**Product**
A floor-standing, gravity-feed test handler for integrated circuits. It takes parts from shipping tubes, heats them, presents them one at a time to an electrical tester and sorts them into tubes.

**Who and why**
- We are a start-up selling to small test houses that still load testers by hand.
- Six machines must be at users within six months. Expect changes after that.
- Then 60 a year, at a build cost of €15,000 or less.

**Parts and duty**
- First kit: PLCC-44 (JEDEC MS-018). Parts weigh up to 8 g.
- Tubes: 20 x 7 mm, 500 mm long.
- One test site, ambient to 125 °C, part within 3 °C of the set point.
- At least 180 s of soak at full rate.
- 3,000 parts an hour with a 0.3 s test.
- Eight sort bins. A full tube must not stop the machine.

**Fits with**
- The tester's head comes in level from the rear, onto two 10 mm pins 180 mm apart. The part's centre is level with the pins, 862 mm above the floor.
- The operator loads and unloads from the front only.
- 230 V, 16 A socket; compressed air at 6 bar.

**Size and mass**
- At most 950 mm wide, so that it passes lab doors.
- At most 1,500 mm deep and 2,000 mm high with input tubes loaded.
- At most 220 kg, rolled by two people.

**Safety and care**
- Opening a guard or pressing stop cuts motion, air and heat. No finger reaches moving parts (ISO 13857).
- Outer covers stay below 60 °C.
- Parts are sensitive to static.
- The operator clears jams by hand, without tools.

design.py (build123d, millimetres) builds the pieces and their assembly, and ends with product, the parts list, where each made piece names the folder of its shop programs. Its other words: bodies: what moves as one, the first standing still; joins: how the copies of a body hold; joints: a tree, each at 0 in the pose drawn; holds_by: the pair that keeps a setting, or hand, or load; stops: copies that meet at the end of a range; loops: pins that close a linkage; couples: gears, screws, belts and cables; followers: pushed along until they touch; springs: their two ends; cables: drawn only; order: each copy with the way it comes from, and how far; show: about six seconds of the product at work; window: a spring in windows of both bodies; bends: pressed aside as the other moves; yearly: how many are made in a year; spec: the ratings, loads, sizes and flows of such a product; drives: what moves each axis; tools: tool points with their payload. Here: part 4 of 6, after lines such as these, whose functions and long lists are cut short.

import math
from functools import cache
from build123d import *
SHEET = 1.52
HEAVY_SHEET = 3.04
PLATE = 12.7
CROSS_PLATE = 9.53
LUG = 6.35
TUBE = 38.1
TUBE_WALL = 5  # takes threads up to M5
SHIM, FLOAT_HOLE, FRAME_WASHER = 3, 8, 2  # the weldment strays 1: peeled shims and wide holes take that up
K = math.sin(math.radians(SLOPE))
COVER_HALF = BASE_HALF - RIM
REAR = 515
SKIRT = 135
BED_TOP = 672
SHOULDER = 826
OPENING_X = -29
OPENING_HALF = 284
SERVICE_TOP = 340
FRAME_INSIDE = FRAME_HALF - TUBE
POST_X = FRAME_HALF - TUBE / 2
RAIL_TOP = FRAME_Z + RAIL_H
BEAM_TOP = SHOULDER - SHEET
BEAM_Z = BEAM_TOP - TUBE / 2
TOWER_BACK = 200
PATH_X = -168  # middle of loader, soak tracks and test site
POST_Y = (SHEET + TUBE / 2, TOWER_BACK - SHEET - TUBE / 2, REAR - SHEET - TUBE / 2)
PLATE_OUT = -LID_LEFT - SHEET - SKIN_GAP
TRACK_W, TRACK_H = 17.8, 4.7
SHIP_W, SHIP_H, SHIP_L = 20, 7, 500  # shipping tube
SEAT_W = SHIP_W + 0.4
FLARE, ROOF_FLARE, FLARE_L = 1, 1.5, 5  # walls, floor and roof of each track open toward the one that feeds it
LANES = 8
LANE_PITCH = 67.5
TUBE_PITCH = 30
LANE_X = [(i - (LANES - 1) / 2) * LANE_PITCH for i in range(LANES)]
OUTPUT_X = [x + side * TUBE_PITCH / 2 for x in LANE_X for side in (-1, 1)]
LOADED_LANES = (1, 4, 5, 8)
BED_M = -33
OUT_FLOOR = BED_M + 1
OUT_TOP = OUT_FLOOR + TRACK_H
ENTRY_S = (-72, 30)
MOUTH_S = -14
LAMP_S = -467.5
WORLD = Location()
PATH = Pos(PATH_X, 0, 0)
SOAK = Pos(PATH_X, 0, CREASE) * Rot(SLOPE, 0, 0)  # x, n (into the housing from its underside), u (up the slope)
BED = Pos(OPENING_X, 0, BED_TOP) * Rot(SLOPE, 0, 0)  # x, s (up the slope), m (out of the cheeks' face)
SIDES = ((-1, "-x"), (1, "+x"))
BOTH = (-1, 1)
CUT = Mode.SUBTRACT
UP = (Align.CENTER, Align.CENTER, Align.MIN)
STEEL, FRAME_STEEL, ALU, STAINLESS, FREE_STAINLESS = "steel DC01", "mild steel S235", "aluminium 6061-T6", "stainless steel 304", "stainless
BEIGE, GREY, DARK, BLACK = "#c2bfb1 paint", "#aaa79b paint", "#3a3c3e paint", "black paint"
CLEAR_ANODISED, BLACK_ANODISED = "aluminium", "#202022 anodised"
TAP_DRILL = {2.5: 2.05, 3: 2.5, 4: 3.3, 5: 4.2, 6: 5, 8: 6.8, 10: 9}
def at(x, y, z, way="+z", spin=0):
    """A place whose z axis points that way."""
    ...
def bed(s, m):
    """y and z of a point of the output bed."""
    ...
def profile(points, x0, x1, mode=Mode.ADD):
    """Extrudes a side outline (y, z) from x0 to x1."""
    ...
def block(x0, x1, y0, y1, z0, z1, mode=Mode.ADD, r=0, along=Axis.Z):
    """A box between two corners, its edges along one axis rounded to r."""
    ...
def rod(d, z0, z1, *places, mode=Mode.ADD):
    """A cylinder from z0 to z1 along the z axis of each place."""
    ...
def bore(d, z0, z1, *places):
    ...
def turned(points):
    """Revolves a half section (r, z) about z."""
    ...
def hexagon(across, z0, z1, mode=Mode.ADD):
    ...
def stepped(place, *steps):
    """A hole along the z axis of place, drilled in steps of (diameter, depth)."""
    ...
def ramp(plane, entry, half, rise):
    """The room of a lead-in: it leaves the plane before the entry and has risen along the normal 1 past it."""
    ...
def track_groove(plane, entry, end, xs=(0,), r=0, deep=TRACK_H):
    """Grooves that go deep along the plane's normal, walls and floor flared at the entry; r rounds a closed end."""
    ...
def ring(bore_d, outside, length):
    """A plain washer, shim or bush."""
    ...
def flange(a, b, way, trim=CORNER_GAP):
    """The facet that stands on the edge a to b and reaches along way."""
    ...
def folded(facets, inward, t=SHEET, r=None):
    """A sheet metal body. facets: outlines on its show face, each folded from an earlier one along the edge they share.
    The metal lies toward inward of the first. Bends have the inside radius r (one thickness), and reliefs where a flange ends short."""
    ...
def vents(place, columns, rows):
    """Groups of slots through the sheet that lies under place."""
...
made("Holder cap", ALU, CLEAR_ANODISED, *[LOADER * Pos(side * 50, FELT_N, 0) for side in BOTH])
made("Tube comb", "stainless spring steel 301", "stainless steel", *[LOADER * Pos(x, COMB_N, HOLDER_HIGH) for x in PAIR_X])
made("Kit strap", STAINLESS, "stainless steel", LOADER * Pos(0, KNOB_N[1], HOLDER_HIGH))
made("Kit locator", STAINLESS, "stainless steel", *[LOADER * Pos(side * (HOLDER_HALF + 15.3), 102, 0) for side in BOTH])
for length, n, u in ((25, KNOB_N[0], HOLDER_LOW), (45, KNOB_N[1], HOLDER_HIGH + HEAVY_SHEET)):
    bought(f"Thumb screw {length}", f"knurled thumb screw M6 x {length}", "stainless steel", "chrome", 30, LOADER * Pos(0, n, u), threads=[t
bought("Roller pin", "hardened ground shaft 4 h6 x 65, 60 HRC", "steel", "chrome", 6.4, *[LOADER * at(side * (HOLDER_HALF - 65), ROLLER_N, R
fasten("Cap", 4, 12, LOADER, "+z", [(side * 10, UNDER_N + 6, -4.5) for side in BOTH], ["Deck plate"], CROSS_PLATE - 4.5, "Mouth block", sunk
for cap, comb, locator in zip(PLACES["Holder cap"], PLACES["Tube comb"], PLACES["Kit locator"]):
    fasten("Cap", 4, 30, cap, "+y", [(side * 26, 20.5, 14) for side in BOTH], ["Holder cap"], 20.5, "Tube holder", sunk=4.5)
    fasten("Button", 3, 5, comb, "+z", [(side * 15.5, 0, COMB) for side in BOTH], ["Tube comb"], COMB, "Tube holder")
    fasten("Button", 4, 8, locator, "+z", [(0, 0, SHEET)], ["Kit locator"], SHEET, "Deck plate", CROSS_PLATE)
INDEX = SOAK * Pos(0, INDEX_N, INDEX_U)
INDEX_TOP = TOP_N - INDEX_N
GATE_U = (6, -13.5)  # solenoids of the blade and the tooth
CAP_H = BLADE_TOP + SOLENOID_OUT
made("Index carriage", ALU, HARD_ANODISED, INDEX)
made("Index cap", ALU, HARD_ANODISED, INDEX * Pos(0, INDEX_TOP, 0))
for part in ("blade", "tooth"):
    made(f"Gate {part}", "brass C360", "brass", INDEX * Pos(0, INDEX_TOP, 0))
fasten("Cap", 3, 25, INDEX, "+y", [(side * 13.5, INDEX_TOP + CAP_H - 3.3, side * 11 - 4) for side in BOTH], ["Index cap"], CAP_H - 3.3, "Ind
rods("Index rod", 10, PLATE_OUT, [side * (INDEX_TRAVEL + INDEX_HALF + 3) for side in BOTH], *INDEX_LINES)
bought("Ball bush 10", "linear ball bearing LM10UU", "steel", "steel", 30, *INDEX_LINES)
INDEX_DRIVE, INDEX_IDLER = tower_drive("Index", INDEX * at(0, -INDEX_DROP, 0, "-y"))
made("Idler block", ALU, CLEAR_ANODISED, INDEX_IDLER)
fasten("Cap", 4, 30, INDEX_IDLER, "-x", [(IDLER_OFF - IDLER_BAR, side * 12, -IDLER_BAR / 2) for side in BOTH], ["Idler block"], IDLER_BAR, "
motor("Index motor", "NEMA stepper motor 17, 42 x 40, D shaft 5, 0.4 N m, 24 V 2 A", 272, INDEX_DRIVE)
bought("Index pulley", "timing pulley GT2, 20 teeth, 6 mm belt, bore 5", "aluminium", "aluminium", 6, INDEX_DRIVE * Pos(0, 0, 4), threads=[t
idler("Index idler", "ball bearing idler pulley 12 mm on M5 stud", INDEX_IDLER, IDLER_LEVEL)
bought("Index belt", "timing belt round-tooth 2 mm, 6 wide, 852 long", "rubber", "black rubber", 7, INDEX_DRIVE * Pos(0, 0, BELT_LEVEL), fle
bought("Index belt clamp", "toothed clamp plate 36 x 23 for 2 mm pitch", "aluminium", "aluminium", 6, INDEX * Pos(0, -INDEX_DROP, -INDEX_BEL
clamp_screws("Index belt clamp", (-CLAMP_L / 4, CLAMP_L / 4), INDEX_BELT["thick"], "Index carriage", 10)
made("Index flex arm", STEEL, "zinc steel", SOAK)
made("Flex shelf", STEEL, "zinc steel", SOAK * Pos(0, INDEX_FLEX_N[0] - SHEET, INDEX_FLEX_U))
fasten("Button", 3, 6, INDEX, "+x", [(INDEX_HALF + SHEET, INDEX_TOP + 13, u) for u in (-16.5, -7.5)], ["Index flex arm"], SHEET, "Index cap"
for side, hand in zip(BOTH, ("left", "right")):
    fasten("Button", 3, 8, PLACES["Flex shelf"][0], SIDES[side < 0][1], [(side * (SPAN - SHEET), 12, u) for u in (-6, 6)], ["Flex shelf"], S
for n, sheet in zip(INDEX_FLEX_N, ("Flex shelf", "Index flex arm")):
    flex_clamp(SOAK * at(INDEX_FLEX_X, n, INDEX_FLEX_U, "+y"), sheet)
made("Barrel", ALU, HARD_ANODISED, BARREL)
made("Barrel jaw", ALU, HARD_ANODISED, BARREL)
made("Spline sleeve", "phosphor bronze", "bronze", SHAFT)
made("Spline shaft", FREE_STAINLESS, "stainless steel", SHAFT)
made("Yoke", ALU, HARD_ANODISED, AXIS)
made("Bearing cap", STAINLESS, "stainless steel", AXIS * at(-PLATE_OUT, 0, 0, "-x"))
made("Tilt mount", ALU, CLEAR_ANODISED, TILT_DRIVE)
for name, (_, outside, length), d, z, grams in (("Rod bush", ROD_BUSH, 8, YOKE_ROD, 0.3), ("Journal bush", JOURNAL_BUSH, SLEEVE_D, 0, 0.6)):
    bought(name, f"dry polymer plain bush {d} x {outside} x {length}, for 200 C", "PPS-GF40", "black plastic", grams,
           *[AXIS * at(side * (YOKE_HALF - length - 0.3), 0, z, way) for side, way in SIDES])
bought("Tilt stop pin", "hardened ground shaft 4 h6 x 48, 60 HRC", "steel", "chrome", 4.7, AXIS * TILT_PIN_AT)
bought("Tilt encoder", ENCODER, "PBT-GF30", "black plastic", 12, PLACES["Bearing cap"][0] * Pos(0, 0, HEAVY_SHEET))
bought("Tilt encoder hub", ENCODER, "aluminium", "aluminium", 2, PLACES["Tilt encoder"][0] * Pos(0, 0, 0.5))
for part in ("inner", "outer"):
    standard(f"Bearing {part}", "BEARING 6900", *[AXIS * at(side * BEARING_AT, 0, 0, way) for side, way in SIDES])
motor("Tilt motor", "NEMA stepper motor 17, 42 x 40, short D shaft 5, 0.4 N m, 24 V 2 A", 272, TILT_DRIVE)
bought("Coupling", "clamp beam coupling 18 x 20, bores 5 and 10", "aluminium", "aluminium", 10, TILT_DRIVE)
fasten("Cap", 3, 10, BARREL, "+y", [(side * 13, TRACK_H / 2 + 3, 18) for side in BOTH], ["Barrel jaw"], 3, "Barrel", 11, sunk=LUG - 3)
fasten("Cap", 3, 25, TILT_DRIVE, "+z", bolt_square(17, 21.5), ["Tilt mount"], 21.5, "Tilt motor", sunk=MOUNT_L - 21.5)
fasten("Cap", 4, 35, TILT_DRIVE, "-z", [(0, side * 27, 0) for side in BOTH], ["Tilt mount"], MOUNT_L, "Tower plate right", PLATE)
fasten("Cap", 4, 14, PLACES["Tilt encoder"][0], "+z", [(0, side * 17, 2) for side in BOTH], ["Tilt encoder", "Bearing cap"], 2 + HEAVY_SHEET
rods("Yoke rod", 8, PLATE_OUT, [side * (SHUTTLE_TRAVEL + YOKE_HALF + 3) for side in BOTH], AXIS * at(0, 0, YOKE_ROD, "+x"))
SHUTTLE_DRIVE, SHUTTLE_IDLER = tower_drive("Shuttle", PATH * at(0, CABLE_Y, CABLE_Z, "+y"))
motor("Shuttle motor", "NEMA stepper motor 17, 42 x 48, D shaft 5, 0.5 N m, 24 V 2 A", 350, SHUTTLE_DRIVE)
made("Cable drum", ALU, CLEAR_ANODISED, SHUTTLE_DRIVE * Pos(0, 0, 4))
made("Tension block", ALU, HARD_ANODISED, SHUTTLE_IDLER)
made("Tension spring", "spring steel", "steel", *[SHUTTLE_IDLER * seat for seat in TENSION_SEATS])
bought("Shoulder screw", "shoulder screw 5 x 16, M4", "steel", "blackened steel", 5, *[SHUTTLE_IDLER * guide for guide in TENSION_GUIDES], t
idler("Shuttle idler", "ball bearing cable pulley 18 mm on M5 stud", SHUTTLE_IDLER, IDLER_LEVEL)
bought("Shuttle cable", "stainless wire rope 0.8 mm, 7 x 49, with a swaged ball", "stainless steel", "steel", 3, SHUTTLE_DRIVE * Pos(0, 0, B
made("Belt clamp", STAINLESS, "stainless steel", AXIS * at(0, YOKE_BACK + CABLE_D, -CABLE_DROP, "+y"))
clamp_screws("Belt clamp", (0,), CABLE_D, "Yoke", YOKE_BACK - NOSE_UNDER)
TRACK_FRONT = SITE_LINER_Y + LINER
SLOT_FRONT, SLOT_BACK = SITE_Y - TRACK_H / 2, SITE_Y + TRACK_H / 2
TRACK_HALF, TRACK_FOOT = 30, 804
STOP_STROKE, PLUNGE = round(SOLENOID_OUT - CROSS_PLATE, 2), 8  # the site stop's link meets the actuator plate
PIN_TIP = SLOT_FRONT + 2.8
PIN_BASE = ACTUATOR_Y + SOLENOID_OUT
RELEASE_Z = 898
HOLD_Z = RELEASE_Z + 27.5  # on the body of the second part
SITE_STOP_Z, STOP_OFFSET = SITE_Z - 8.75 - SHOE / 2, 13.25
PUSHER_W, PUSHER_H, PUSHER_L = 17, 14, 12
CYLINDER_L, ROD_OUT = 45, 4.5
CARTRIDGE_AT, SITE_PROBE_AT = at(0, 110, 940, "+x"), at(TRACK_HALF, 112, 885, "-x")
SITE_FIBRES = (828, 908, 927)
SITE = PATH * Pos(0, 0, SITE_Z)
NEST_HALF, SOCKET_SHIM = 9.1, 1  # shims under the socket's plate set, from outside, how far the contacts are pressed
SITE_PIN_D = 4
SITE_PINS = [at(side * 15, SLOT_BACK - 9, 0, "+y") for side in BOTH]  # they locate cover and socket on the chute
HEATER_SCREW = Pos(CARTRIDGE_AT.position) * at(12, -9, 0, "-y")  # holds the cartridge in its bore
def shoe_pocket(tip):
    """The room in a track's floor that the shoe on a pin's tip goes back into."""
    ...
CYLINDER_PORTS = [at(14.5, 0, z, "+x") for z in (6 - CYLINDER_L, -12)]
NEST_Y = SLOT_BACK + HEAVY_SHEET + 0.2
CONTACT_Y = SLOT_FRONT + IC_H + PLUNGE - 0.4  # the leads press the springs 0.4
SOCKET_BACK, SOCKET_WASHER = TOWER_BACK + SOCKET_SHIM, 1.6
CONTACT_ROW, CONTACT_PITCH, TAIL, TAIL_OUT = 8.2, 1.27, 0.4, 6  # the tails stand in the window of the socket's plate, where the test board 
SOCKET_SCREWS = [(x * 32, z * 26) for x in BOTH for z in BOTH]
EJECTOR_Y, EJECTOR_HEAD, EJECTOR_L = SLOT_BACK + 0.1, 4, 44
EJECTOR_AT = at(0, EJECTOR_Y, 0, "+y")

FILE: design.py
EJECTOR_TRAVEL = round(CONTACT_Y + 6 - EJECTOR_Y - EJECTOR_HEAD, 2)
EJECTOR_SPRING = dict(wire=0.5, outer=8, active_coils=10, free_length=36, fitted_length=25)  # 1.4 N at rest, 2.4 N with the part on the contacts


def make_contactor_body():
    with BuildPart() as body:
        block(-CONTACTOR_HALF, CONTACTOR_HALF, NEST_Y, SOCKET_BACK, -CONTACTOR_HALF, CONTACTOR_HALF, r=5, along=Axis.Y)
        block(-NEST_HALF, NEST_HALF, NEST_Y, CONTACT_Y + 6, -NEST_HALF, NEST_HALF, CUT)
        bore(SITE_PIN_D + 0.05, 0, 22, *SITE_PINS)
        chamfer([edge for mouth in body.faces().sort_by(Axis.Y)[0].inner_wires() for edge in mouth.edges()], 0.9)
        bore(EJECTOR_SPRING["outer"] + 0.6, 0, EJECTOR_HEAD + EJECTOR_SPRING["fitted_length"], EJECTOR_AT)
        bore(6.15, 0, EJECTOR_L, EJECTOR_AT)
        bore(10, EJECTOR_L, SOCKET_BACK - EJECTOR_Y, EJECTOR_AT)
        with BuildSketch(Plane.XZ.offset(-SOCKET_BACK)):  # the tails' ways
            with PolarLocations(CONTACT_ROW, 4):
                Rectangle(TAIL + 0.2, 11 * CONTACT_PITCH)
        extrude(amount=SOCKET_BACK - NEST_Y, mode=CUT)
    return body.part


def make_ejector():
    """At rest its head is the chute's back wall in the window. It bears between the rows of leads, keeps the part pinched
    against the pusher all the way into the socket, and brings it back into the chute."""
    with BuildPart() as ejector:
        turned([(0, 0), (4.5, 0), (6, 0.8), (6, EJECTOR_HEAD), (3, EJECTOR_HEAD), (3, EJECTOR_L - 0.4), (2.6, EJECTOR_L), (0, EJECTOR_L)])
        screw_holes("Ejector")
    return ejector.part


def make_ejector_spring():
    return coil_spring(**EJECTOR_SPRING)


def make_ejector_washer():
    return ring(3.2, 9, 0.8)


def make_socket_washer():
    return ring(4.3, 12, SOCKET_WASHER)


def make_socket_shim():
    return ring(4.3, 12, SOCKET_SHIM)


def make_contactor_springs():
    """Four rows of eleven cantilever contacts, each with a tail through the body to the tester. Their insulating carrier is drawn in one with them"""
    with BuildPart() as springs:
        with BuildSketch():
            Rectangle(2 * NEST_HALF, 2 * NEST_HALF)
            Rectangle(15, 15, mode=CUT)
        extrude(amount=1)
        with BuildSketch():
            with PolarLocations(CONTACT_ROW, 4):
                with GridLocations(0, CONTACT_PITCH, 1, 11):
                    Rectangle(1, 0.6)
        extrude(amount=6)
        with BuildSketch():
            with PolarLocations(CONTACT_ROW, 4):
                with GridLocations(0, CONTACT_PITCH, 1, 11):
                    Rectangle(TAIL, TAIL)
        extrude(amount=CONTACT_Y + 6 - SOCKET_BACK - TAIL_OUT)
    return springs.part


def make_contactor_plate():
    with BuildPart() as plate:
        block(-55, 55, 0, 6, -20, 20, r=5, along=Axis.Y)
        block(-40, 40, 0, 6, -34, 34, r=5, along=Axis.Y)
        block(-13, 13, 0, 6, -13, 13, CUT, r=2, along=Axis.Y)
        bore(8, 0, 6, *[at(side * 46, 0, 0, "+y") for side in BOTH])  # guide bushes for the test board
        bore(6.1, 0, 6, *[at(x, 0, z, "+y") for x, z in SOCKET_SCREWS])  # it floats until the chute's pins have placed it
    return plate.part


EXIT_R, EXIT_HALF, EXIT_RIB, EXIT_S = 75, 14, 8, 80
EXIT_W, EXIT_SLOT = TRACK_W + 1, TRACK_H + 0.7  # wider than the chute; the tallest part needs 5.1 in the curve
EXIT_TOP = TRACK_FOOT - 1  # it hangs on the cool actuator plate and touches nothing hot
EXIT_STRAIGHT, PICK_SLOT = 17.5, 5  # a part leaves the chute before it turns; from there on the roof is slit, to free a jam


def exit_line(lift, top=EXIT_TOP):
    """Top, rounded knee and foot of the exit track, lift above its floor."""
    y = SLOT_BACK - lift
    return [(y, top), (y, BED_TOP + y + (OUT_FLOOR + lift) / K, EXIT_R - lift), bed(EXIT_S, OUT_FLOOR + lift)]


def exit_half(side, name):
    inner, roof, slit = exit_line(EXIT_SLOT + EXIT_RIB), SLOT_BACK - EXIT_SLOT, EXIT_TOP - EXIT_STRAIGHT
    arm = [(inner[0][0], EXIT_TOP - 13, 4.2), (ACTUATOR_BACK, EXIT_TOP - 13, 3), (ACTUATOR_BACK, EXIT_TOP + 17), (ACTUATOR_BACK + 17, EXIT_TOP + 17, 3), (ACTUATOR_BACK + 17, EXIT_TOP, 4.2)]
    with BuildPart() as half:
        profile(exit_line(-EXIT_RIB) + inner[:0:-1] + arm, *sorted((0, side * EXIT_HALF)))
        profile(exit_line(0) + exit_line(EXIT_SLOT)[::-1], -EXIT_W / 2, EXIT_W / 2, CUT)
        profile([(SLOT_BACK, EXIT_TOP - FLARE_L), (SLOT_BACK + FLARE, EXIT_TOP), (roof - FLARE, EXIT_TOP), (roof, EXIT_TOP - FLARE_L)], -EXIT_W / 2, EXIT_W / 2, CUT)
        profile(exit_line(1, slit) + exit_line(2 * EXIT_RIB, slit)[::-1], -PICK_SLOT / 2, PICK_SLOT / 2, CUT)
        screw_holes(name)
    return half.part


def make_exit_track_left():
    return exit_half(-1, "Exit track left")


def make_exit_track_right():
    return exit_half(1, "Exit track right")


PIN_STEEL = ("stainless steel 420", "stainless steel")
CYLINDER = SITE * at(0, ACTUATOR_Y, 0, "+y")
made("Actuator plate", ALU, CLEAR_ANODISED, PATH * Pos(0, ACTUATOR_Y, 0))
made("Site track", ALU, HARD_ANODISED, PATH)
made("Site cover", STAINLESS, "stainless steel", PATH * Pos(0, SLOT_BACK, 0))
made("Singulator pin", *PIN_STEEL, *[PATH * at(0, PIN_BASE, z, "+y") for z in (HOLD_Z, RELEASE_Z)])
made("Site stop pin", *PIN_STEEL, PATH * at(0, PIN_BASE + LUG, SITE_STOP_Z, "+y"))
made("Stop link", ALU, CLEAR_ANODISED, PATH * Pos(0, PIN_BASE, SITE_STOP_Z - STOP_OFFSET))
made("Plunger ram", FREE_STAINLESS, "stainless steel", CYLINDER * Pos(0, 0, ROD_OUT))
made("Lead pusher", *LAMINATE, SITE * at(0, SLOT_FRONT, 0, "+y"))  # phenolic laminate
standard("Stop nut", "ISO4035 M8", *[SITE * at(0, TRACK_FRONT - PLUNGE - back, 0, "+y") for back in (4, 8)])
AIR_CYLINDER = "compact air cylinder 16 x 10, inside thread M4, with two piston switches"
bought("Plunger cylinder", AIR_CYLINDER, "aluminium", "aluminium", 81, CYLINDER, threads=[thread(5, 0, -5, False, port) for port in CYLINDER_PORTS])
bought("Piston rod", AIR_CYLINDER, "steel", "chrome", 14, CYLINDER, threads=[thread(4, ROD_OUT, ROD_OUT - 10, False)])
bought("Piston switch", AIR_CYLINDER, "PA6", "black plastic", 3, *[CYLINDER * Pos(0, 0, z) for z in (-12, -33)])
bought("Air fitting", "push-in fitting M5, 4 mm hose", "brass", "nickel", 4, *[CYLINDER * port for port in CYLINDER_PORTS], threads=[thread(5, 0, -4)])
bought("Site heater", "cartridge heater 230 V 150 W, 8 x 60, with thermal fuse", "stainless steel", "stainless steel", 18, PATH * CARTRIDGE_AT)
bought("Temperature probe", "Pt100 screw-in probe M4", "stainless steel", "steel", 1.9, SOAK * at(0, UNDER_N, PROBE_U, "+y"), PATH * SITE_PROBE_AT, threads=[thread(4, 0, 8)])
bought("Fibre head 3", "glass fibre sensor head M4 x 3, 200 C", "stainless steel", "steel", 1.4, *[PATH * at(0, SLOT_BACK + HEAVY_SHEET, z, "-y") for z in SITE_FIBRES], threads=[thread(4, 0, 3)])
CONTACTOR = "cantilever test socket for PLCC-44, 0.42 N a contact, with plug-in tails, guide holes and a centre bore"
bought("Contactor body", CONTACTOR, "PPS-GF40", "#5a2e1c plastic", 190, SITE)
bought("Contactor springs", CONTACTOR, "phosphor bronze", "gold", 6, SITE * at(0, CONTACT_Y + 6, 0, "-y"))
bought("Contactor plate", CONTACTOR, "aluminium", "aluminium", 85, SITE * Pos(0, SOCKET_BACK, 0))
bought("Socket shim", "laminated shim washer 4.3 x 12 x 1, peels in steps of 0.05", "stainless steel", "stainless steel", 0.8, *[SITE * at(x, TOWER_BACK, z, "+y") for x, z in SOCKET_SCREWS])
bought("Socket washer", "thick washer DIN 7349 M4", "zinc steel", "zinc steel", 1.2, *[SITE * at(x, SOCKET_BACK + 6, z, "+y") for x, z in SOCKET_SCREWS])
standard("Site pin", "ISO2338 4x20", *[SITE * pin for pin in SITE_PINS])
made("Ejector", FREE_STAINLESS, "stainless steel", SITE * EJECTOR_AT)
made("Ejector spring", STAINLESS, "stainless steel", SITE * EJECTOR_AT * Pos(0, 0, EJECTOR_HEAD))
bought("Ejector washer", "large washer ISO 7093 M3", "zinc steel", "zinc steel", 0.35, SITE * EJECTOR_AT * Pos(0, 0, EJECTOR_L))
fasten("Button", 3, 8, PLACES["Ejector washer"][0], "+z", [(0, 0, 0.8)], ["Ejector washer"], 0.8, "Ejector")
fasten("Cap", 4, 16, SITE, "+y", [(x, SOCKET_BACK + 6 + SOCKET_WASHER, z) for x, z in SOCKET_SCREWS], ["Socket washer", "Contactor plate", "Socket shim"],
       6 + SOCKET_WASHER + SOCKET_SHIM, "Docking plate", PLATE)
fasten("Cap", 3, 50, CYLINDER, "-z", [(x * 9, y * 9, -CYLINDER_L) for x in BOTH for y in BOTH], ["Plunger cylinder"], CYLINDER_L, "Actuator plate", CROSS_PLATE)
fasten("Cap", 5, 45, PATH, "-y", [(x, ACTUATOR_Y, z) for x, z in SITE_POSTS], ["Actuator plate", "Site liner"], TRACK_FRONT - ACTUATOR_Y, "Site track")
fasten("Cap", 3, 10, PATH, "-y", [(0, PIN_BASE, SITE_STOP_Z)], ["Stop link"], LUG, "Site stop pin")
fasten("Cap", 3, 12, SITE, "+y", [(0, SLOT_FRONT - 5, 0)], ["Lead pusher"], PUSHER_L - 5, "Plunger ram", sunk=5)
fasten("Button", 3, 8, PATH, "+y", [(side * 20, SLOT_BACK + HEAVY_SHEET, z) for side in BOTH for z in (820, 927)], ["Site cover"], HEAVY_SHEET, "Site track")
for side, hand in zip(BOTH, ("left", "right")):
    made(f"Exit track {hand}", ALU, BLACK_ANODISED, PATH)
    fasten("Cap", 4, 16, PATH, "-y", [(side * EXIT_HALF / 2, ACTUATOR_Y, EXIT_TOP + 9)], ["Actuator plate"], CROSS_PLATE, f"Exit track {hand}")
fasten("Cap", 3, 25, PATH, "+x", [(EXIT_HALF, *spot) for spot in (bed(EXIT_S + 12, OUT_FLOOR - EXIT_RIB / 2), (SLOT_BACK + EXIT_RIB / 2, EXIT_TOP - 14), (ACTUATOR_BACK + 9, EXIT_TOP - 5))],
       ["Exit track right"], EXIT_HALF, "Exit track left", EXIT_HALF)

# ================================================================ axes 8 and 9: sort shuttle and its gate
# Sorter and tower each float 1.5 each way on their screws, which are tightened with a gauge strip through exit track and shuttle
SORTER_X = -SHIM / 2

SORTER = BED * Pos(SORTER_X - OPENING_X, 0, 0)  # the bed's slope, midway between the sorter's plates
SORTER_HALF = FRAME_INSIDE - PLATE - SHIM / 2
SORTER_LEFT = SORTER_X - SORTER_HALF
SORT_S, SORT_M, SORT_RODS, SORT_HALF = ENTRY_S[1] + 9, -64, 29, 30
SORT = SORTER * Pos(PATH_X - SORTER_X, SORT_S, SORT_M)
SORT_RANGE = [OPENING_X + x - PATH_X for x in (OUTPUT_X[0], OUTPUT_X[-1])]
SORT_TOP = OUT_TOP - SORT_M
SORT_ENDS = (ENTRY_S[1] + 1 - SORT_S, EXIT_S - 1 - SORT_S)
GATE_PIN = 17
GATE_SEAT = OUT_FLOOR + SOLENOID_STROKE - 0.3 - GATE_PIN - SOLENOID_OUT - SORT_M
GATE_TIP = Pos(0, 0, GATE_SEAT + SOLENOID_OUT + GATE_PIN)
SORT_FIN, SORT_DROP, SORT_LEVEL = -24, 31, 18
SORT_MOTOR_X, SORT_IDLER_X = 276.5, -299.5
SORT_BASE = SORTER * Pos(0, SORT_S + SORT_FIN + SORT_BELT["thick"] + SORT_BELT["d"] / 2, SORT_M - SORT_DROP - SORT_LEVEL)
SORT_DRIVE = SORT_BASE * Pos(SORT_MOTOR_X, 0, 0)
SORT_HOME = bed(SORT_S, SORT_M + 14)
CLAMP_X = 12
CAP_HALF, EYE_X, EYE_LENS, EYE_HOLE = 22, 12, (-6, 4), 2
EYES = [Pos(side * EYE_X, 1, 0) * Rot(0, 0, 90 - 90 * side) for side in BOTH]  # the right one sees a part at the gate, the left one a part that is leaving
TROUGH_BACK, TROUGH_W, TROUGH_HALF, TROUGH_Z = POST_Y[1] - TUBE / 2 - SHEET, 34, 300, 676
SORT_FLEX_X, SORT_FLEX_Y, SORT_FLEX_Z = SORT_HALF + 13, TROUGH_BACK - TROUGH_W / 2, 714  # the flat cable's clamp on the shuttle
SORT_FLEX_WAY = at(-50, TROUGH_BACK + SHEET, 735, "+y")


def sorter_plate(side, name):
    with BuildPart() as plate:
        profile([(*bed(ENTRY_S[0] + 2, -22), 3), (*bed(-14, -22), 7.5), (bed(-14, -22)[0], 730, 4), (196, 730, 4), (196, 560, 4), (4, 560, 4)], -PLATE / 2, PLATE / 2)
        bore(12, -PLATE, PLATE, *across([bed(SORT_S + way * SORT_RODS, SORT_M) for way in BOTH]))
        if side < 0:
            bore(8, -PLATE, PLATE, *across([SORT_HOME]))
        screw_holes(name)
        float_holes(name)
    return plate.part


def make_sorter_plate_left():
    return sorter_plate(-1, "Sorter plate left")


def make_sorter_plate_right():
    return sorter_plate(1, "Sorter plate right")


def make_sorter_base():
    face = [(x * SORTER_HALF, y * 39, HEAVY_SHEET) for x, y in ((-1, -1), (1, -1), (1, 1), (-1, 1))]
    with BuildPart() as base:
        folded([face, *[flange(face[i - 1], face[i], (0, 0, -32), 7) for i in range(4)]], (0, 0, -1), HEAVY_SHEET)
        bore(NEMA[23]["pilot"] + 0.4, -1, 4, Pos(SORT_MOTOR_X, 0, 0))
        take_up_slots(5.2, (SORT_IDLER_X, 0))
        screw_holes("Sorter base")
    return base.part


def make_sorter_shield():
    with BuildPart() as shield:
        block(12 - SORTER_HALF, SORTER_HALF - 12, -SHEET, 0, 636, BEAM_TOP - 10, r=3, along=Axis.Y)
        for tie in PLACES["Tower tie"]:
            block(tie.position.X - 26, tie.position.X + 26, -2, 1, BEAM_Z - 25, SHOULDER, CUT, r=3, along=Axis.Y)
        block(5, 85, -2, 1, 735, 775, CUT, r=12, along=Axis.Y)  # harness way
        bore(14, -2, 1, PLACES["Sorter shield"][0].inverse() * SORT_FLEX_WAY)
        screw_holes("Sorter shield")
    return shield.part


def make_flex_trough():
    floor = [(x * TROUGH_HALF, y, 0) for x, y in ((-1, -TROUGH_W), (1, -TROUGH_W), (1, 0), (-1, 0))]
    with BuildPart() as trough:
        folded([floor, flange(floor[0], floor[1], (0, 0, 14), 0), flange(floor[2], floor[3], (0, 0, 18), 0)], (0, 0, 1))
        screw_holes("Flex trough")
    return trough.part


def make_sort_flex_arm():
    """Reaches from the shuttle over the upper rod and under the exit track to the trough."""
    front, back = SORT_FLEX_Y - 12.5, SORT_FLEX_Y + 12.5
    leg = [(SORT_HALF, *p) for p in ((front, SORT_FLEX_Z), (back, SORT_FLEX_Z), (back, 696), (122, 696), (110, 684), (80, 684), (62, 666), (52, 676), (72, 696), (108, 696), (120, 708), (front, 708))]
    with BuildPart() as arm:
        folded([leg, flange(leg[0], leg[1], (21, 0, 0), 0)], (1, 0, 0))
        screw_holes("Sort flex arm")
    return arm.part


def make_sort_carriage():
    end, foot, (low, high) = SORT_RODS + 15, -SORT_DROP - 12, SORT_ENDS
    with BuildPart() as carriage:
        profile([(-end, 15, 12), (-end, -15, 5), (SORT_FIN - 10, -15, 4.2), (SORT_FIN - 10, foot), (SORT_FIN, foot), (SORT_FIN, -15, 4.2), (-14, -15, 5), (-14, GATE_SEAT, 4.2), (14, GATE_SEAT, 4.2),
                 (14, -15, 12), (end, -15, 12), (end, 8, 6), (high, 15, 6), (high, SORT_TOP), (low, SORT_TOP), (low, 15, 4.2)], -SORT_HALF, SORT_HALF)
        track_groove(Plane.XY.offset(SORT_TOP), high, low - 1, deep=-TRACK_H)
        bore(BUSHES[12][0], -SORT_HALF, SORT_HALF, *across([(side * SORT_RODS, 0) for side in BOTH]))
        stepped(Pos(0, 0, GATE_SEAT), (TAP_DRILL[10], 12), (PIN_D + 0.3, 23))  # gate pin
        shoe_pocket(GATE_TIP)
        bore(10, GATE_SEAT, GATE_SEAT + 10)
        screw_holes("Sort carriage")
    return carriage.part


def make_sort_cap():
    with BuildPart() as cap:
        block(-CAP_HALF, CAP_HALF, *SORT_ENDS, 0, HEAVY_SHEET, r=1.5)
        add(ramp(Plane.XY, SORT_ENDS[1], SORT_HALF, ROOF_FLARE), mode=CUT)
        block(-3, 3, 11, 30, 0, HEAVY_SHEET, CUT, r=2.5)
        bore(4.4, 0, HEAVY_SHEET, *[eye * Pos(*EYE_LENS) for eye in EYES])
        screw_holes("Sort cap")
    return cap.part


def make_shuttle_eye():
    with BuildPart() as eye:
        block(-8, 8, -6, 6, 0, 10, r=1)
        bore(3, 0, 0.5, Pos(*EYE_LENS))  # its lens looks down through the cap
        screw_holes("Shuttle eye")
    return eye.part


def make_gate_pin():
    return stop_pin(GATE_PIN, 7.5)


def make_idler_nut():
    with BuildPart() as nut:
        hexagon(8, 0, 4.7)
        bore(5, 0, 4.7)
    return nut.part


def make_home_sensor():
    with BuildPart() as sensor:
        turned([(0, -6), (2.5, -6), (2.5, -4.5), (4, -4.5), (4, 42), (0, 42)])
    return sensor.part


for (side, way), hand in zip(SIDES, ("left", "right")):
    plate = f"Sorter plate {hand}"
    made(plate, ALU, BLACK_ANODISED, Pos(SORTER_X + side * (SORTER_HALF + PLATE / 2), 0, 0))
    for out, y in zip(BOTH, POST_Y):
        bolt_to_frame(Pos(SORTER_X, 0, 0), SIDES[side < 0][1], [(side * SORTER_HALF, y + 2, z) for z in (575, 718)], plate, "Tower post", side > 0, [(0, out * 400, 0)])
    fasten("Cap", 5, 12, SORT_BASE, way, [(side * (SORTER_HALF + 7), y, -19) for y in (-15, 15)], [plate], 7, "Sorter base", HEAVY_SHEET, sunk=PLATE - 7)
    fasten("Cap", 4, 16, SORTER, way, [(side * (SORTER_HALF + 8), s, OUT_TOP - PLATE / 2) for s in (-55, 18)], [plate], 8, "Entry bar", sunk=PLATE - 8)
made("Sorter base", STEEL, DARK, SORT_BASE)
made("Sorter shield", STEEL, DARK, Pos(0, POST_Y[1] - TUBE / 2, 0))
made("Sort carriage", ALU, BLACK_ANODISED, SORT)
made("Sort cap", ALU, BLACK_ANODISED, SORT * Pos(0, 0, SORT_TOP))
made("Gate pin", *PIN_STEEL, SORT * Pos(0, 0, GATE_SEAT + SOLENOID_OUT))
made("Stop shoe", "silicone", "#a8442c rubber", *[PATH * at(0, PIN_TIP, z, "+y") for z in (RELEASE_Z, SITE_STOP_Z)], SORT * GATE_TIP)
bought("Shuttle eye", "convergent-beam photo sensor 24 V, 16 x 12 x 10, sees black from 1 to 6 mm", "ABS", "#dedbd0 plastic", 4, *[SORT * Pos(0, 0, SORT_TOP + HEAVY_SHEET) * eye for eye in EYES])
for eye in PLACES["Shuttle eye"]:
    fasten("Button", 3, 20, eye, "+z", [(EYE_HOLE, 0, 10)], ["Shuttle eye", "Sort cap"], HEAVY_SHEET + 10, "Sort carriage")
fasten("Button", 3, 8, SORT, "+z", [(side * 15, 32, SORT_TOP + HEAVY_SHEET) for side in BOTH], ["Sort cap"], HEAVY_SHEET, "Sort carriage")
fasten("Button", 4, 8, PLACES["Sorter shield"][0], "-y", [(x, -SHEET, BEAM_Z) for x in (-250, 130, 280)], ["Sorter shield"], SHEET, "Rear beam", TUBE_WALL)
rods("Sort rod", 12, SORTER_HALF + PLATE, [PATH_X - SORTER_X + end + side * (SORT_HALF + 3) for end, side in zip(SORT_RANGE, BOTH)],
     *[SORTER * at(0, SORT_S + side * SORT_RODS, SORT_M, "+x") for side in BOTH])
bought("Ball bush 12", "linear ball bearing LM12UU", "steel", "steel", 42, *[SORT * at(x, s, 0, "+x") for x, s in ((-15, SORT_RODS), (15, SORT_RODS), (0, -SORT_RODS))])
motor("Sort motor", "NEMA stepper motor 23, 56 x 56, D shaft 8, 1.2 N m, 24 V 2 A, with 500-line encoder", 740, SORT_DRIVE)
fasten("Cap", 4, 10, SORT_DRIVE, "-z", bolt_square(23, -5), ["Sort motor"], 5, "Sorter base", HEAVY_SHEET)
bought("Sort pulley", "timing pulley HTD 3M, 30 teeth, 9 mm belt, bore 8", "aluminium", "aluminium", 24, SORT_DRIVE * Pos(0, 0, 4), threads=[thread(3, 10, 4, False, at(0, 0, 4, "+x"))])
standard("Set screw", "ISO4026 M3x5", SORT_DRIVE * at(8.5, 0, 8, "+x"))
idler("Sort idler", "ball bearing idler pulley 28 mm on M5 stud", SORT_BASE * Pos(SORT_IDLER_X, 0, HEAVY_SHEET), SORT_LEVEL - HEAVY_SHEET)
standard("Idler nut", "ISO4032 M5", SORT_BASE * at(SORT_IDLER_X, 0, 0, "-z"))
bought("Sort belt", "timing belt round-tooth 3 mm, 9 wide, 1242 long", "rubber", "black rubber", 25, SORT_DRIVE * Pos(0, 0, SORT_LEVEL), flexible=True)
bought("Sort belt clamp", "toothed clamp plate 36 x 23 for 3 mm pitch", "aluminium", "aluminium", 5, SORT * at(CLAMP_X, SORT_FIN + SORT_BELT["thick"], -SORT_DROP, "+y"))
clamp_screws("Sort belt clamp", (-CLAMP_L / 4, CLAMP_L / 4), SORT_BELT["thick"], "Sort carriage", 10)
made("Flex trough", STEEL, DARK, Pos(0, TROUGH_BACK, TROUGH_Z))
made("Sort flex arm", STEEL, DARK, PATH)
PLACES["Cable bush 14"] += [SORT_FLEX_WAY, PLACES["Tray divider"][-1] * LAMP_WAY]
fasten("Button", 3, 5, PLACES["Flex trough"][0], "+y", [(x, SHEET, 11) for x in (-250, -20, 250)], ["Sorter shield"], SHEET, "Flex trough", SHEET)
fasten("Button", 3, 8, SORT, "+x", [(SORT_HALF + SHEET, s, 24) for s in (8, 21)], ["Sort flex arm"], SHEET, "Sort carriage")
flex_clamp(Pos(OPENING_X + SORT_FLEX_X, SORT_FLEX_Y, TROUGH_Z + SHEET), "Flex trough")
flex_clamp(PATH * Pos(SORT_FLEX_X, SORT_FLEX_Y, SORT_FLEX_Z), "Sort flex arm")
bought("Home sensor", "glass fibre barrel sensor M8 x 45, 200 C, with in-line amplifier 24 V", "stainless steel", "steel", 14, *[PATH * at(-PLATE_OUT, y, z, "+x") for y, z in HOME_SPOTS],
       at(SORTER_LEFT - 40, *SORT_HOME, "+x"), threads=[thread(8, -4.5, 42)])
standard("Stop nut", "ISO4035 M8", *[PATH * at(-PLATE_OUT, y, z, "-x") for y, z in HOME_SPOTS], at(SORTER_LEFT - PLATE, *SORT_HOME, "-x"))  # lock the sensors
standard("Set screw", "ISO4026 M3x5", PATH * HEATER_SCREW, *[blower * WHEEL_SCREW for blower in BLOWERS])
BLADE_AT, TOOTH_AT = [INDEX * at(0, INDEX_TOP + CAP_H, u, "-y") for u in GATE_U]
GATES = [BLADE_AT, *[PATH * at(0, ACTUATOR_Y, z, "+y") for z in (HOLD_Z, RELEASE_Z, SITE_STOP_Z - STOP_OFFSET)], SORT * Pos(0, 0, GATE_SEAT), TOOTH_AT, *HOLDS]
SOLENOID = "tubular pull solenoid 24 V 7 W, 19 x 26, stroke 4, spring return"
bought("Solenoid", SOLENOID, "zinc steel", "zinc steel", 44, *GATES, threads=[thread(10, 0, 8)])
bought("Solenoid plunger", SOLENOID, "steel", "steel", 3, *GATES, threads=[thread(3, SOLENOID_OUT, SOLENOID_OUT + 4.5)])

# ================================================================ output lanes
CLIP_X = [(i - LANES / 2) * LANE_PITCH for i in range(LANES + 1)]
CLIP_W, CLIP_H = 12, 13.5
ROLLER_S, ROLLER_M = -37, BED_M + SHIP_H + ROLLER_D / 2 + 0.1
EYE_S, BOARD_LIFT, EMITTER_DROP = 9, 5, 3  # a beam of light crosses each track, from the board under the bar to the one over it
EMITTER_END = CLIP_X[-1] + 34
EMITTER_X = [*CLIP_X[1::2], EMITTER_END - 18]  # its screws
ROD_COLLAR = (AXLE_D, 10, 5)
ENTRY = BED * Pos(0, 0, OUT_TOP)


def make_entry_bar():
    with BuildPart() as bar:
        block(SORTER_LEFT - OPENING_X, SORTER_X + SORTER_HALF - OPENING_X, *ENTRY_S, -PLATE, 0)
        track_groove(Plane.XY, ENTRY_S[1], MOUTH_S - 5, OUTPUT_X, deep=-TRACK_H)
        bore(4.2, -PLATE, 0, *[Pos(x, EYE_S, 0) for x in OUTPUT_X])
        for x in OUTPUT_X:
            block(x - SEAT_W / 2, x + SEAT_W / 2, ENTRY_S[0] - 5, MOUTH_S + 1.5, BED_M - OUT_TOP, 0, CUT, r=2.5)
        screw_holes("Entry bar")
    return bar.part


def make_entry_cover():
    with BuildPart() as cover:
        block(CLIP_X[0] - 8, CLIP_X[-1] + 8, MOUTH_S + 3, ENTRY_S[1], 0, HEAVY_SHEET, r=1.5)
        add(ramp(Plane.XY, ENTRY_S[1], OPENING_HALF, ROOF_FLARE), mode=CUT)
        bore(7, 0, HEAVY_SHEET, *[Pos(x, EYE_S, 0) for x in OUTPUT_X])
        screw_holes("Entry cover")
    return cover.part


def make_lane_sensor_board():
    with BuildPart() as board:
        block(CLIP_X[0] - 8, CLIP_X[-1] + 8, -19, 19, 0, 1.6, r=2)
        screw_holes("Lane sensor board")
    return board.part


def make_lane_emitter_board():
    with BuildPart() as board:
        block(OUTPUT_X[0] - 12, EMITTER_END, -12, 12, 0, 1.6, r=2)
        screw_holes("Lane emitter board")
    return board.part


def make_emitter_spacer():
    return ring(3.2, 6, EMITTER_DROP)


def make_board_spacer():
    with BuildPart() as sleeve:
        turned([(1.6, 0), (3, 0), (3, BOARD_LIFT), (1.6, BOARD_LIFT)])
    return sleeve.part


def make_tube_clip():
    with BuildPart() as clip:
        profile([(ENTRY_S[0], 0), (MOUTH_S + 2, 0), (MOUTH_S + 2, CLIP_H, 3), (ROLLER_S - 14, CLIP_H, 10), (ENTRY_S[0], 9, 3)], -CLIP_W / 2, CLIP_W / 2)
        bore(AXLE_D + 0.1, -CLIP_W, CLIP_W, at(0, ROLLER_S, ROLLER_M - OUT_TOP, "+x"))
        screw_holes("Tube clip")
    return clip.part


def make_cross_rod():
    """Clips, rollers and collars slide onto it at the bench; the set is screwed on from above, and comes off that way for new tyres."""
    with BuildPart() as shaft:
        Cylinder(AXLE_D / 2, LANES * LANE_PITCH + CLIP_W + 2 * ROD_COLLAR[2] + 2)
        chamfer(shaft.edges().filter_by(GeomType.CIRCLE), 0.6)
    return shaft.part


def make_rod_collar():
    return ring(*ROD_COLLAR)


def make_shipping_tube():
    with BuildPart() as tube:
        with BuildSketch(Plane.XZ):
            with Locations((0, SHIP_H / 2)):
                RectangleRounded(SHIP_W, SHIP_H, 1.5)
                RectangleRounded(SHIP_W - 1.6, SHIP_H - 1.6, 0.7, mode=CUT)
            with Locations((0, SHIP_H - 1)):  # ribs that guide the parts
                with GridLocations(8, 0, 2, 1):
                    Rectangle(1.5, 0.8)
        extrude(amount=SHIP_L)
    return tube.part


def make_tube_plug():
    with BuildPart() as plug:
        block(-9.2, 9.2, 0, 14, 0.8, SHIP_H - 1.4, r=0.8, along=Axis.Y)
    return plug.part


def make_roller_tyre():  # grips the tube
    with BuildPart() as tyre:
        Torus((TYRE_BORE + TYRE_CORD) / 2, TYRE_CORD / 2)
    return tyre.part


def make_lamp_board():
    with BuildPart() as board:
        block(CLIP_X[0], CLIP_X[-1], -17, 17, 0, 1.6, r=2)
        screw_holes("Lamp board")
    return board.part


LAMP_POST = 14


def make_lamp_post():
    with BuildPart() as post:
        turned([(0, 0), (3.5, 0), (3.5, LAMP_POST), (1.5, LAMP_POST), (1.5, LAMP_POST - 7), (0, LAMP_POST - 7)])
    return post.part


made("Tube ledge", STEEL, BEIGE, *PLACES["Bed"])
made("Entry bar", ALU, CLEAR_ANODISED, ENTRY)
made("Entry cover", STAINLESS, "stainless steel", ENTRY)
made("Lane sensor board", "FR4", "#8a5a55", ENTRY * at(0, EYE_S, HEAVY_SHEET + BOARD_LIFT + 1.6, "-z"))
bought("Board spacer", "spacer sleeve 3.2 x 6 x 5", "PA6", "white plastic", 0.2, *[ENTRY * Pos(x, EYE_S, HEAVY_SHEET) for x in CLIP_X[::2]])
fasten("Button", 3, 16, ENTRY, "+z", [(x, EYE_S, HEAVY_SHEET + BOARD_LIFT + 1.6) for x in CLIP_X[::2]], ["Lane sensor board", "Entry cover"], HEAVY_SHEET + BOARD_LIFT + 1.6, "Entry bar")
made("Lane emitter board", "FR4", "green", ENTRY * Pos(0, EYE_S, -PLATE - EMITTER_DROP - 1.6))
bought("Emitter spacer", "spacer sleeve 3.2 x 6 x 3", "PA6", "white plastic", 0.1, *[ENTRY * Pos(x, EYE_S, -PLATE - EMITTER_DROP) for x in EMITTER_X])
fasten("Button", 3, 10, PLACES["Lane emitter board"][0], "-z", [(x, 0, 0) for x in EMITTER_X], ["Lane emitter board", "Emitter spacer"], EMITTER_DROP + 1.6, "Entry bar")
made("Tube clip", "acetal (POM)", "black plastic", *[ENTRY * Pos(x, 0, 0) for x in CLIP_X])
fasten("Cap", 3, 16, ENTRY, "+z", [(x, MOUTH_S - 10, CLIP_H - 3.5) for x in CLIP_X], ["Tube clip"], CLIP_H - 3.5, "Entry bar", sunk=3.5)
made("Cross rod", FREE_STAINLESS, "stainless steel", BED * at(0, ROLLER_S, ROLLER_M, "+x"))
bought("Rod collar", "clamp shaft collar 4 x 10 x 5", "aluminium", "aluminium", 1, *[BED * at(side * (CLIP_X[-1] + CLIP_W / 2), ROLLER_S, ROLLER_M, way) for side, way in SIDES])
made("Tube roller", FREE_STAINLESS, "stainless steel", *[BED * at(x, ROLLER_S, ROLLER_M, "+x") for x in OUTPUT_X], *[LOADER * at(x, ROLLER_N, ROLLER_U, "+x") for x in INPUT_X])
made("Roller collar", "acetal (POM)", "black plastic", *[BED * at(x, ROLLER_S, ROLLER_M, "+x") for x in LANE_X], *[LOADER * at(x, ROLLER_N, ROLLER_U, "+x") for x in PAIR_X])
LOADED = [BED * Pos(LANE_X[lane - 1] + side * TUBE_PITCH / 2, MOUTH_S, BED_M) for lane in LOADED_LANES for side in BOTH]
bought("Shipping tube", "antistatic shipping tube for PLCC-44, 500 long", "PVC", "#d8d8dc plastic", 26, *LOADED, prop=True)
bought("Tube plug", "rubber end plug for shipping tube", "rubber", "grey rubber", 1, *[tube * Pos(0, -SHIP_L + 2, 0) for tube in LOADED], prop=True)
standard("Roller tyre", f"ORING {TYRE_BORE}x{TYRE_CORD}", *PLACES["Tube roller"])
made("Lamp board", "FR4", "green", BED * Pos(0, LAMP_S, -SHEET - LAMP_POST - 1.6))
bought("Lamp post", "weld standoff M3 x 14", "mild steel", "steel", 4, *[BED * at(x, LAMP_S, -SHEET, "-z") for x in CLIP_X[1::2]], threads=[thread(3, LAMP_POST, LAMP_POST - 7, False)])
fasten("Button", 3, 6, PLACES["Lamp board"][0], "-z", [(x, 0, 0) for x in CLIP_X[1::2]], ["Lamp board"], 1.6, "Lamp post")

# ================================================================ electrics and air in the base
PAN_TOP = RAIL_TOP + SHEET
TRAY_H = 25
TRAY = Pos(0, 0, PAN_TOP + TRAY_H)


def make_floor_pan():
    with BuildPart() as pan:
        block(6 - FRAME_INSIDE, FRAME_INSIDE - 6, CROSS_Y[0] - 6, CROSS_Y[2] + 14, -SHEET, 0, r=4)
        screw_holes("Floor pan")
    return pan.part


def make_equipment_tray():
    half, foot = 305, HEAVY_SHEET - TRAY_H
    facets = [[(x * half, y, 0) for x, y in ((-1, CROSS_Y[1] + 20), (1, CROSS_Y[1] + 20), (1, CROSS_Y[2] - 20), (-1, CROSS_Y[2] - 20))]]
    for y, way in ((CROSS_Y[1] + 20, -1), (CROSS_Y[2] - 20, 1)):
        facets += [flange((-half, y, 0), (half, y, 0), (0, 0, foot), 0), flange((-half, y, foot), (half, y, foot), (0, way * 30, 0), 0)]
    with BuildPart() as tray:
        folded(facets, (0, 0, -1), HEAVY_SHEET)
        screw_holes("Equipment tray")
    return tray.part


made("Floor pan", STEEL, DARK, Pos(0, 0, PAN_TOP))
made("Equipment tray", STEEL, "zinc steel", TRAY)
fasten("Button", 4, 8, WORLD, "+z", [(x, CROSS_Y[0] + 6, PAN_TOP) for x in (-200, 200)], ["Floor pan"], SHEET, "Cross rail", TUBE_WALL)
for side, y in zip(BOTH, CROSS_Y[1:]):
    fasten("Button", 5, 10, WORLD, "+z", [(x, y, PAN_TOP + HEAVY_SHEET) for x in (-260, 260)], ["Equipment tray", "Floor pan"], HEAVY_SHEET + SHEET, "Cross rail", TUBE_WALL, reach=[(0, side * 450, 0)])

# ---------------------------------------------------------------- card cage: IEC 60297 Eurocards
CARD_L, CARD_H, CARD_PITCH, CARD_GROOVE = 160, 100, 30, 2.5
CARD_X = [(i - 2.5) * CARD_PITCH - 6 for i in range(6)]
CARD_SLOT, GUIDE_HALF = 2, CARD_L / 2 + 0.2
AIR_WAY_X, AIR_WAY_W, AIR_WAY_L, AIR_WAY_R = 14, 14, 120, 6  # air passes between the cards
CAGE_HALF, CAGE_MID = 96, 78
CAGE = TRAY * Pos(-170, 370, CAGE_MID)
GUIDE_FACE = CARD_H / 2 + 0.2 - CARD_GROOVE


def make_card():
    with BuildPart() as card:
        block(-CARD_L / 2, CARD_L / 2, -CARD_H / 2, CARD_H / 2, 0, 1.6, r=1)
    return card.part


def make_card_guide():
    with BuildPart() as guide:
        block(-CAGE_HALF, CAGE_HALF, -GUIDE_HALF, GUIDE_HALF, -PLATE, 0)
        for x in CARD_X:
            block(x - CARD_SLOT / 2, x + CARD_SLOT / 2, -CARD_L, CARD_L, -CARD_GROOVE, 0, CUT)
            block(x + AIR_WAY_X - AIR_WAY_W / 2, x + AIR_WAY_X + AIR_WAY_W / 2, -AIR_WAY_L / 2, AIR_WAY_L / 2, -PLATE, 0, CUT, r=AIR_WAY_R)
        screw_holes("Card guide")
    return guide.part


def make_cage_side():
    top, foot = GUIDE_FACE + PLATE, SHEET - CAGE_MID
    with BuildPart() as side:
        folded([[(SHEET, -80, foot), (SHEET, 80, foot), (SHEET, 80, top), (SHEET, -80, top)], flange((SHEET, -80, foot), (SHEET, 80, foot), (18, 0, 0), 0)], (-1, 0, 0))
        screw_holes("Cage side")
    return side.part


def make_card_retainer():
    """Shuts the lower guide's grooves, and ends level with its face, under the cards' plugs."""
    with BuildPart() as strip:
        block(-CAGE_HALF + 2, CAGE_HALF - 2, 0, SHEET, -PLATE, 0, r=2, along=Axis.Y)
        screw_holes("Card retainer")
    return strip.part


CARDS = ("Interface card", "Processor card", "Temperature card", "Output card", "Stepper card", "Stepper card")
for name in dict.fromkeys(CARDS):
    made(name, "FR4", "green", *[CAGE * at(x - 0.8, 0, -0.2, "+x", 90) for x, card in zip(CARD_X, CARDS) if card == name])
made("Card guide", "acetal (POM)", "black plastic", CAGE * Pos(0, 0, -GUIDE_FACE), CAGE * at(0, 0, GUIDE_FACE, "-z"))
made("Cage side", STEEL, "zinc steel", *[CAGE * Rot(0, 0, turn) * Pos(CAGE_HALF, 0, 0) for turn in (180, 0)])
made("Card retainer", STEEL, "zinc steel", *[CAGE * Rot(0, 0, turn) * Pos(0, GUIDE_HALF, -GUIDE_FACE) for turn in (180, 0)])
for wall, strip in zip(PLACES["Cage side"], PLACES["Card retainer"]):
    fasten("Button", 4, 10, wall, "+x", [(SHEET, y * 70, z * (GUIDE_FACE + PLATE / 2)) for y in BOTH for z in BOTH], ["Cage side"], SHEET, "Card guide")
    fasten("Button", 4, 8, wall, "+z", [(13, y * 50, SHEET - CAGE_MID) for y in BOTH], ["Cage side"], SHEET, "Equipment tray", HEAVY_SHEET)
    fasten("Button", 4, 10, strip, "+y", [(x * 60, SHEET, -7) for x in BOTH], ["Card retainer"], SHEET, "Card guide-1")


# ---------------------------------------------------------------- bought units on the tray
def power_supply(length, width, name):
    with BuildPart() as supply:
        Box(length, width, 30, align=UP)
        block(length / 2 - 17, length / 2, -width / 2, width / 2, 8, 30, CUT)
        block(length / 2 - 15, length / 2 - 2, 8 - width / 2, width / 2 - 8, 8, 21)  # covered terminals
        with Locations((-10, 0, 30)):
            with GridLocations(9, 0, length // 14, 1):
                Box(4, width - 30, 2, mode=CUT)
        screw_holes(name)
    return supply.part


def make_drive_supply():
    return power_supply(215, 115, "Drive supply")


def make_logic_supply():
    return power_supply(129, 98, "Logic supply")


FOOT = 3
TRAY_UNITS = {  # foot length, width, body length, height, screw pitch
    "Power contactor": (90, 45, 66, 85, 78), "Mains filter": (105, 58, 80, 45, 94), "Heater relay": (60, 45, 36, 23, 47.6),
    "Terminal rail": (170, 42, 140, 45, 156), "Fibre amplifier": (200, 70, 172, 36, 187), "Air valve": (110, 32, 82, 48, 97), "Air regulator": (76, 42, 42, 70, 60),
    "Safety relay": (104, 23, 80, 95, 92)}


def make_tray_unit(name):
    foot, width, length, height, _ = TRAY_UNITS[name]
    with BuildPart() as unit:
        block(-foot / 2, foot / 2, -width / 2, width / 2, 0, FOOT, r=3)
        block(-length / 2, length / 2, -width / 2, width / 2, 0, height, r=2)
        if name == "Air regulator":
            rod(30, height, height + 30)  # knob
            rod(40, 0, width / 2 + 16, at(0, 0, 45, "-y"))  # gauge
        elif name in ("Terminal rail", "Fibre amplifier", "Power contactor"):
            with Locations((0, 0, height)):  # one way beside the next
                with GridLocations(10, 0, length // 10 - 1, 1):
                    Box(1.2, width, 12, mode=CUT)
        screw_holes(name)
    return unit.part


def tray_unit(name, what, finish, grams, *spots):
    bought(name, what, "PA6" if "plastic" in finish else "aluminium", finish, grams, *[TRAY * Pos(x, y, 0) for x, y in spots])
    for place in PLACES[name]:
        fasten("Button", 4, 8, place, "+z", [(side * TRAY_UNITS[name][4] / 2, 0, FOOT) for side in BOTH], [name], FOOT, "Equipment tray", HEAVY_SHEET)


bought("Drive supply", "enclosed power supply 24 V 350 W, 14.6 A, 215 x 115 x 30", "aluminium", "aluminium", 760, TRAY * Pos(110, 115, 0))
bought("Logic supply", "enclosed power supply 5 V 6 A and 12 V 3 A, 65 W, 129 x 98 x 30", "aluminium", "aluminium", 440, TRAY * Pos(-100, 115, 0))
fasten("Button", 4, 6, PLACES["Drive supply"][0], "-z", [(x * 75, y * 25, -HEAVY_SHEET) for x in BOTH for y in BOTH], ["Equipment tray"], HEAVY_SHEET, "Drive supply")
fasten("Button", 3, 6, PLACES["Logic supply"][0], "-z", [(x * 35, 0, -HEAVY_SHEET) for x in BOTH], ["Equipment tray"], HEAVY_SHEET, "Logic supply")
tray_unit("Power contactor", "power relay 3 pole 18 A with mirror contact, coil 24 V DC with suppressor, finger-safe", "grey plastic", 360, (240, 255), (240, 202))
tray_unit("Safety relay", "safety relay 24 V, two channels, monitored reset and feedback loop, finger-safe", "#d8b820 plastic", 190, (132, 193))
tray_unit("Mains filter", "mains filter 250 V 16 A, finger-safe", "aluminium", 450, (235, 395))
tray_unit("Heater relay", "solid state relay 25 A, 24 to 380 V AC, control 3 to 32 V DC, with cover", "black plastic", 103, (40, 240), (130, 240))
tray_unit("Terminal rail", "terminal blocks on rail, 14 ways with fuses and earth blocks, 250 V 20 A", "#8d939a plastic", 260, (190, 315))
tray_unit("Fibre amplifier", "fibre sensor amplifier bank 24 V, 17 channels", "black plastic", 640, (-170, 215))
tray_unit("Air valve", "solenoid valve 5/2 on sub-base, 24 V 2 W, spring return, 4 mm push-in ports", "aluminium", 190, (20, 315))
tray_unit("Air regulator", "filter regulator 1/4 NPT with gauge and dump valve 24 V, set to 5.5 bar", "aluminium", 380, (40, 395))


def make_earth_tag():
    with BuildPart() as tag:
        block(-5, 5, -5, 16, 0, 1, r=4)
        rod(4, 8, 18, at(0, 0, 2.5, "+y"))
        screw_holes("Earth tag")
    return tag.part


EARTH_POINTS = [  # place, piece, its wall; each seat is masked from the coat
    (TRAY * Pos(130, 400, 0), "Equipment tray", HEAVY_SHEET), (PATH * at(PLATE_OUT, 120, 850, "+x", 180), "Tower plate right", PLATE),
    (SOAK * at(3 * SOAK_PITCH, UNDER_N, 78, "-y"), "Soak plate", PLATE), (PATH * at(TRACK_HALF, 112, 903, "+x"), "Site track", None),
    (PATH * at(100, ACTUATOR_Y, 845, "-y", -90), "Actuator plate", CROSS_PLATE), (at(130, REAR - SHEET, 270, "-y"), "Service panel", SHEET)]
bought("Earth tag", "serrated ring terminal M4 for the earth wire", "brass", "tin", 1, *[place for place, _, _ in EARTH_POINTS])
for place, piece, wall in EARTH_POINTS:
    fasten("Button", 4, 8, place, "+z", [(0, 0, 1)], ["Earth tag"], 1, piece, wall)

# ---------------------------------------------------------------- service panel
SERVICE_Z, PLUG_R = 280, 27
JACK_POST_X, JACK_THREAD = 23.5, dict(d=2.845, pitch=0.635)  # 4-40 UNC
JACK_POSTS = [Pos(side * JACK_POST_X, 0, 0) for side in BOTH]
GLAND_AT, BREAKER_AT, AIR_AT, PORT_AT, FAN_AT = [at(x, REAR, SERVICE_Z, "+y") for x in (280, 200, 60, -30, -170)]


def make_service_panel():
    with BuildPart() as panel:
        block(0.5 - COVER_HALF, COVER_HALF - 0.5, REAR - SHEET, REAR, SKIRT, SERVICE_TOP, r=2, along=Axis.Y)
        bore(20.4, -2, 1, GLAND_AT, AIR_AT)
        with Locations(BREAKER_AT):
            Box(26, 30, 6, mode=CUT)
        with Locations(PORT_AT):
            Box(43, 11.4, 6, mode=CUT)  # IEC 60807-3: D-subminiature 25, mounted from behind
            Box(2 * JACK_POST_X + 3.2, 3.2, 6, mode=CUT)
        vents(FAN_AT, 3, 15)
        screw_holes("Service panel")
    return panel.part


def bulkhead(hole):
    with BuildPart() as body:
        turned([(0, -12), (10, -12), (10, 0), (11, 0), (11, 22, 4), (0, 22)])
        hexagon(24, 0, 6)
        bore(hole, -12, 22)
    return body.part


def make_mains_gland():
    return bulkhead(10)


def make_mains_plug():  # IEC 60309, 16 A
    with BuildPart() as plug:
        turned([(0, 0), (12, 0, 2), (14, 25), (PLUG_R, 50, 10), (PLUG_R, 84), (21.7, 84), (21.7, 120), (19, 120), (19, 86), (0, 86)])
        with Locations((0, 0, 86)):
            with PolarLocations(8.75, 3):
                Cylinder(2.5, 32, align=UP)
    return plug.part


def make_air_inlet():
    return bulkhead(11.4)  # 1/4 NPT


def make_bulkhead_nut():
    with BuildPart() as nut:
        hexagon(26, 0, 5)
        bore(20, 0, 5)
    return nut.part


def make_main_breaker():
    with BuildPart() as breaker:
        block(-19, 19, -32, 32, -48, 0, r=2)
        block(-12, 12, -14, 14, 0, 3)
        block(-10, 10, 2, 9, 3, 15, r=2, along=Axis.X)
        screw_holes("Main breaker")
    return breaker.part


def make_tester_port():
    with BuildPart() as port:
        block(-26.5, 26.5, -6.3, 6.3, -5, 0, r=1)
        block(-19.2, 19.2, -4.2, 4.2, -12, 6, r=2)
        bore(JACK_THREAD["d"], -5, 0, *JACK_POSTS)
    return port.part


def make_jack_post():
    with BuildPart() as post:
        hexagon(4.75, 0, 4.75)
        rod(JACK_THREAD["d"], -6.35, 0)
        bore(JACK_THREAD["d"], 1, 4.75)
    return post.part


def fan(size, name):
    with BuildPart() as body:
        block(-size / 2, size / 2, -size / 2, size / 2, 0, 25, r=4)
        bore(size - 4, 0, 25)
        rod(0.4 * size, 0, 22)
        for turn in (0, 90):
            with Locations(Rot(0, 0, turn)):
                Box(size - 2, 4, 3, align=UP)
        with Locations((0, 0, 13)):  # impeller, fixed
            with PolarLocations(0.3 * size, 7):
                Box(0.27 * size, 18, 1.2, rotation=(45, 0, 0))
        screw_holes(name)
    return body.part


def make_cage_fan():
    return fan(120, "Cage fan")


def make_hood_fan():
    return fan(60, "Hood fan")


WINDOW_SWITCH = at(SORTER_LEFT, PANE + 17, 697, "+x")  # it faces its magnet across 2, and lets go before the pane has lifted 5 degrees


def make_window_switch():
    with BuildPart() as switch:
        block(-11, 11, -8, 8, 0, 13, r=1.5)
        screw_holes("Window switch")
    return switch.part


def make_window_magnet():
    with BuildPart() as magnet:
        block(-5, 5, -9, 9, 0, 7, r=1.5)
    return magnet.part


def make_lid_switch():
    with BuildPart() as switch:
        block(0, 10, -8, 8, -14, 14, r=2, along=Axis.X)
        rod(4, 8, 14, at(5, 0, 0, "+y"))
        screw_holes("Lid switch")
    return switch.part


made("Service panel", STEEL, BEIGE, WORLD)
fasten("Button", 4, 8, WORLD, "+y", [(side * POST_X, REAR, z) for side in BOTH for z in (215, 320)], ["Service panel"], SHEET, "Rear post", TUBE_WALL)
bought("Mains gland", "cable gland M20 x 1.5", "PA6", "grey plastic", 10, GLAND_AT, threads=[thread(20, 0, -12, pitch=1.5)])
bought("Mains plug", "industrial plug 230 V 16 A, two poles and earth", "PA6", "#2a5aa8 plastic", 110, at(215, REAR + 70, PLUG_R, "-x"))
bought("Air inlet", "bulkhead air fitting 1/4 NPT, M20 x 1.5", "brass", "brass", 50, AIR_AT, threads=[thread(20, 0, -12, pitch=1.5)])
bought("Bulkhead nut", "panel nut M20 x 1.5", "brass", "nickel", 9, *[spot * at(0, 0, -SHEET, "-z") for spot in (GLAND_AT, AIR_AT)], threads=[thread(20, 0, 5, False, pitch=1.5)])
bought("Main breaker", "two-pole circuit breaker switch 250 V 16 A, panel mount", "PA6", "black plastic", 130, BREAKER_AT * Pos(0, 0, -SHEET))
bought("Tester port", "D-sub socket, 25 ways, with 4-40 inserts", "zinc steel", "steel", 12, PORT_AT * Pos(0, 0, -SHEET),
       threads=[thread(z0=0, z1=-5, male=False, place=post, **JACK_THREAD) for post in JACK_POSTS])
bought("Jack post", "D-sub jack post 4-40, hexagon 4.75 x 4.75", "brass", "nickel", 0.8, *[PORT_AT * post for post in JACK_POSTS],
       threads=[thread(z0=0, z1=-6.35, **JACK_THREAD), thread(z0=4.75, z1=1, male=False, **JACK_THREAD)])
bought("Cage fan", "fan 120 x 25, 12 V 3 W", "PBT-GF30", "black plastic", 150, FAN_AT * at(0, 0, -SHEET, "-z"))
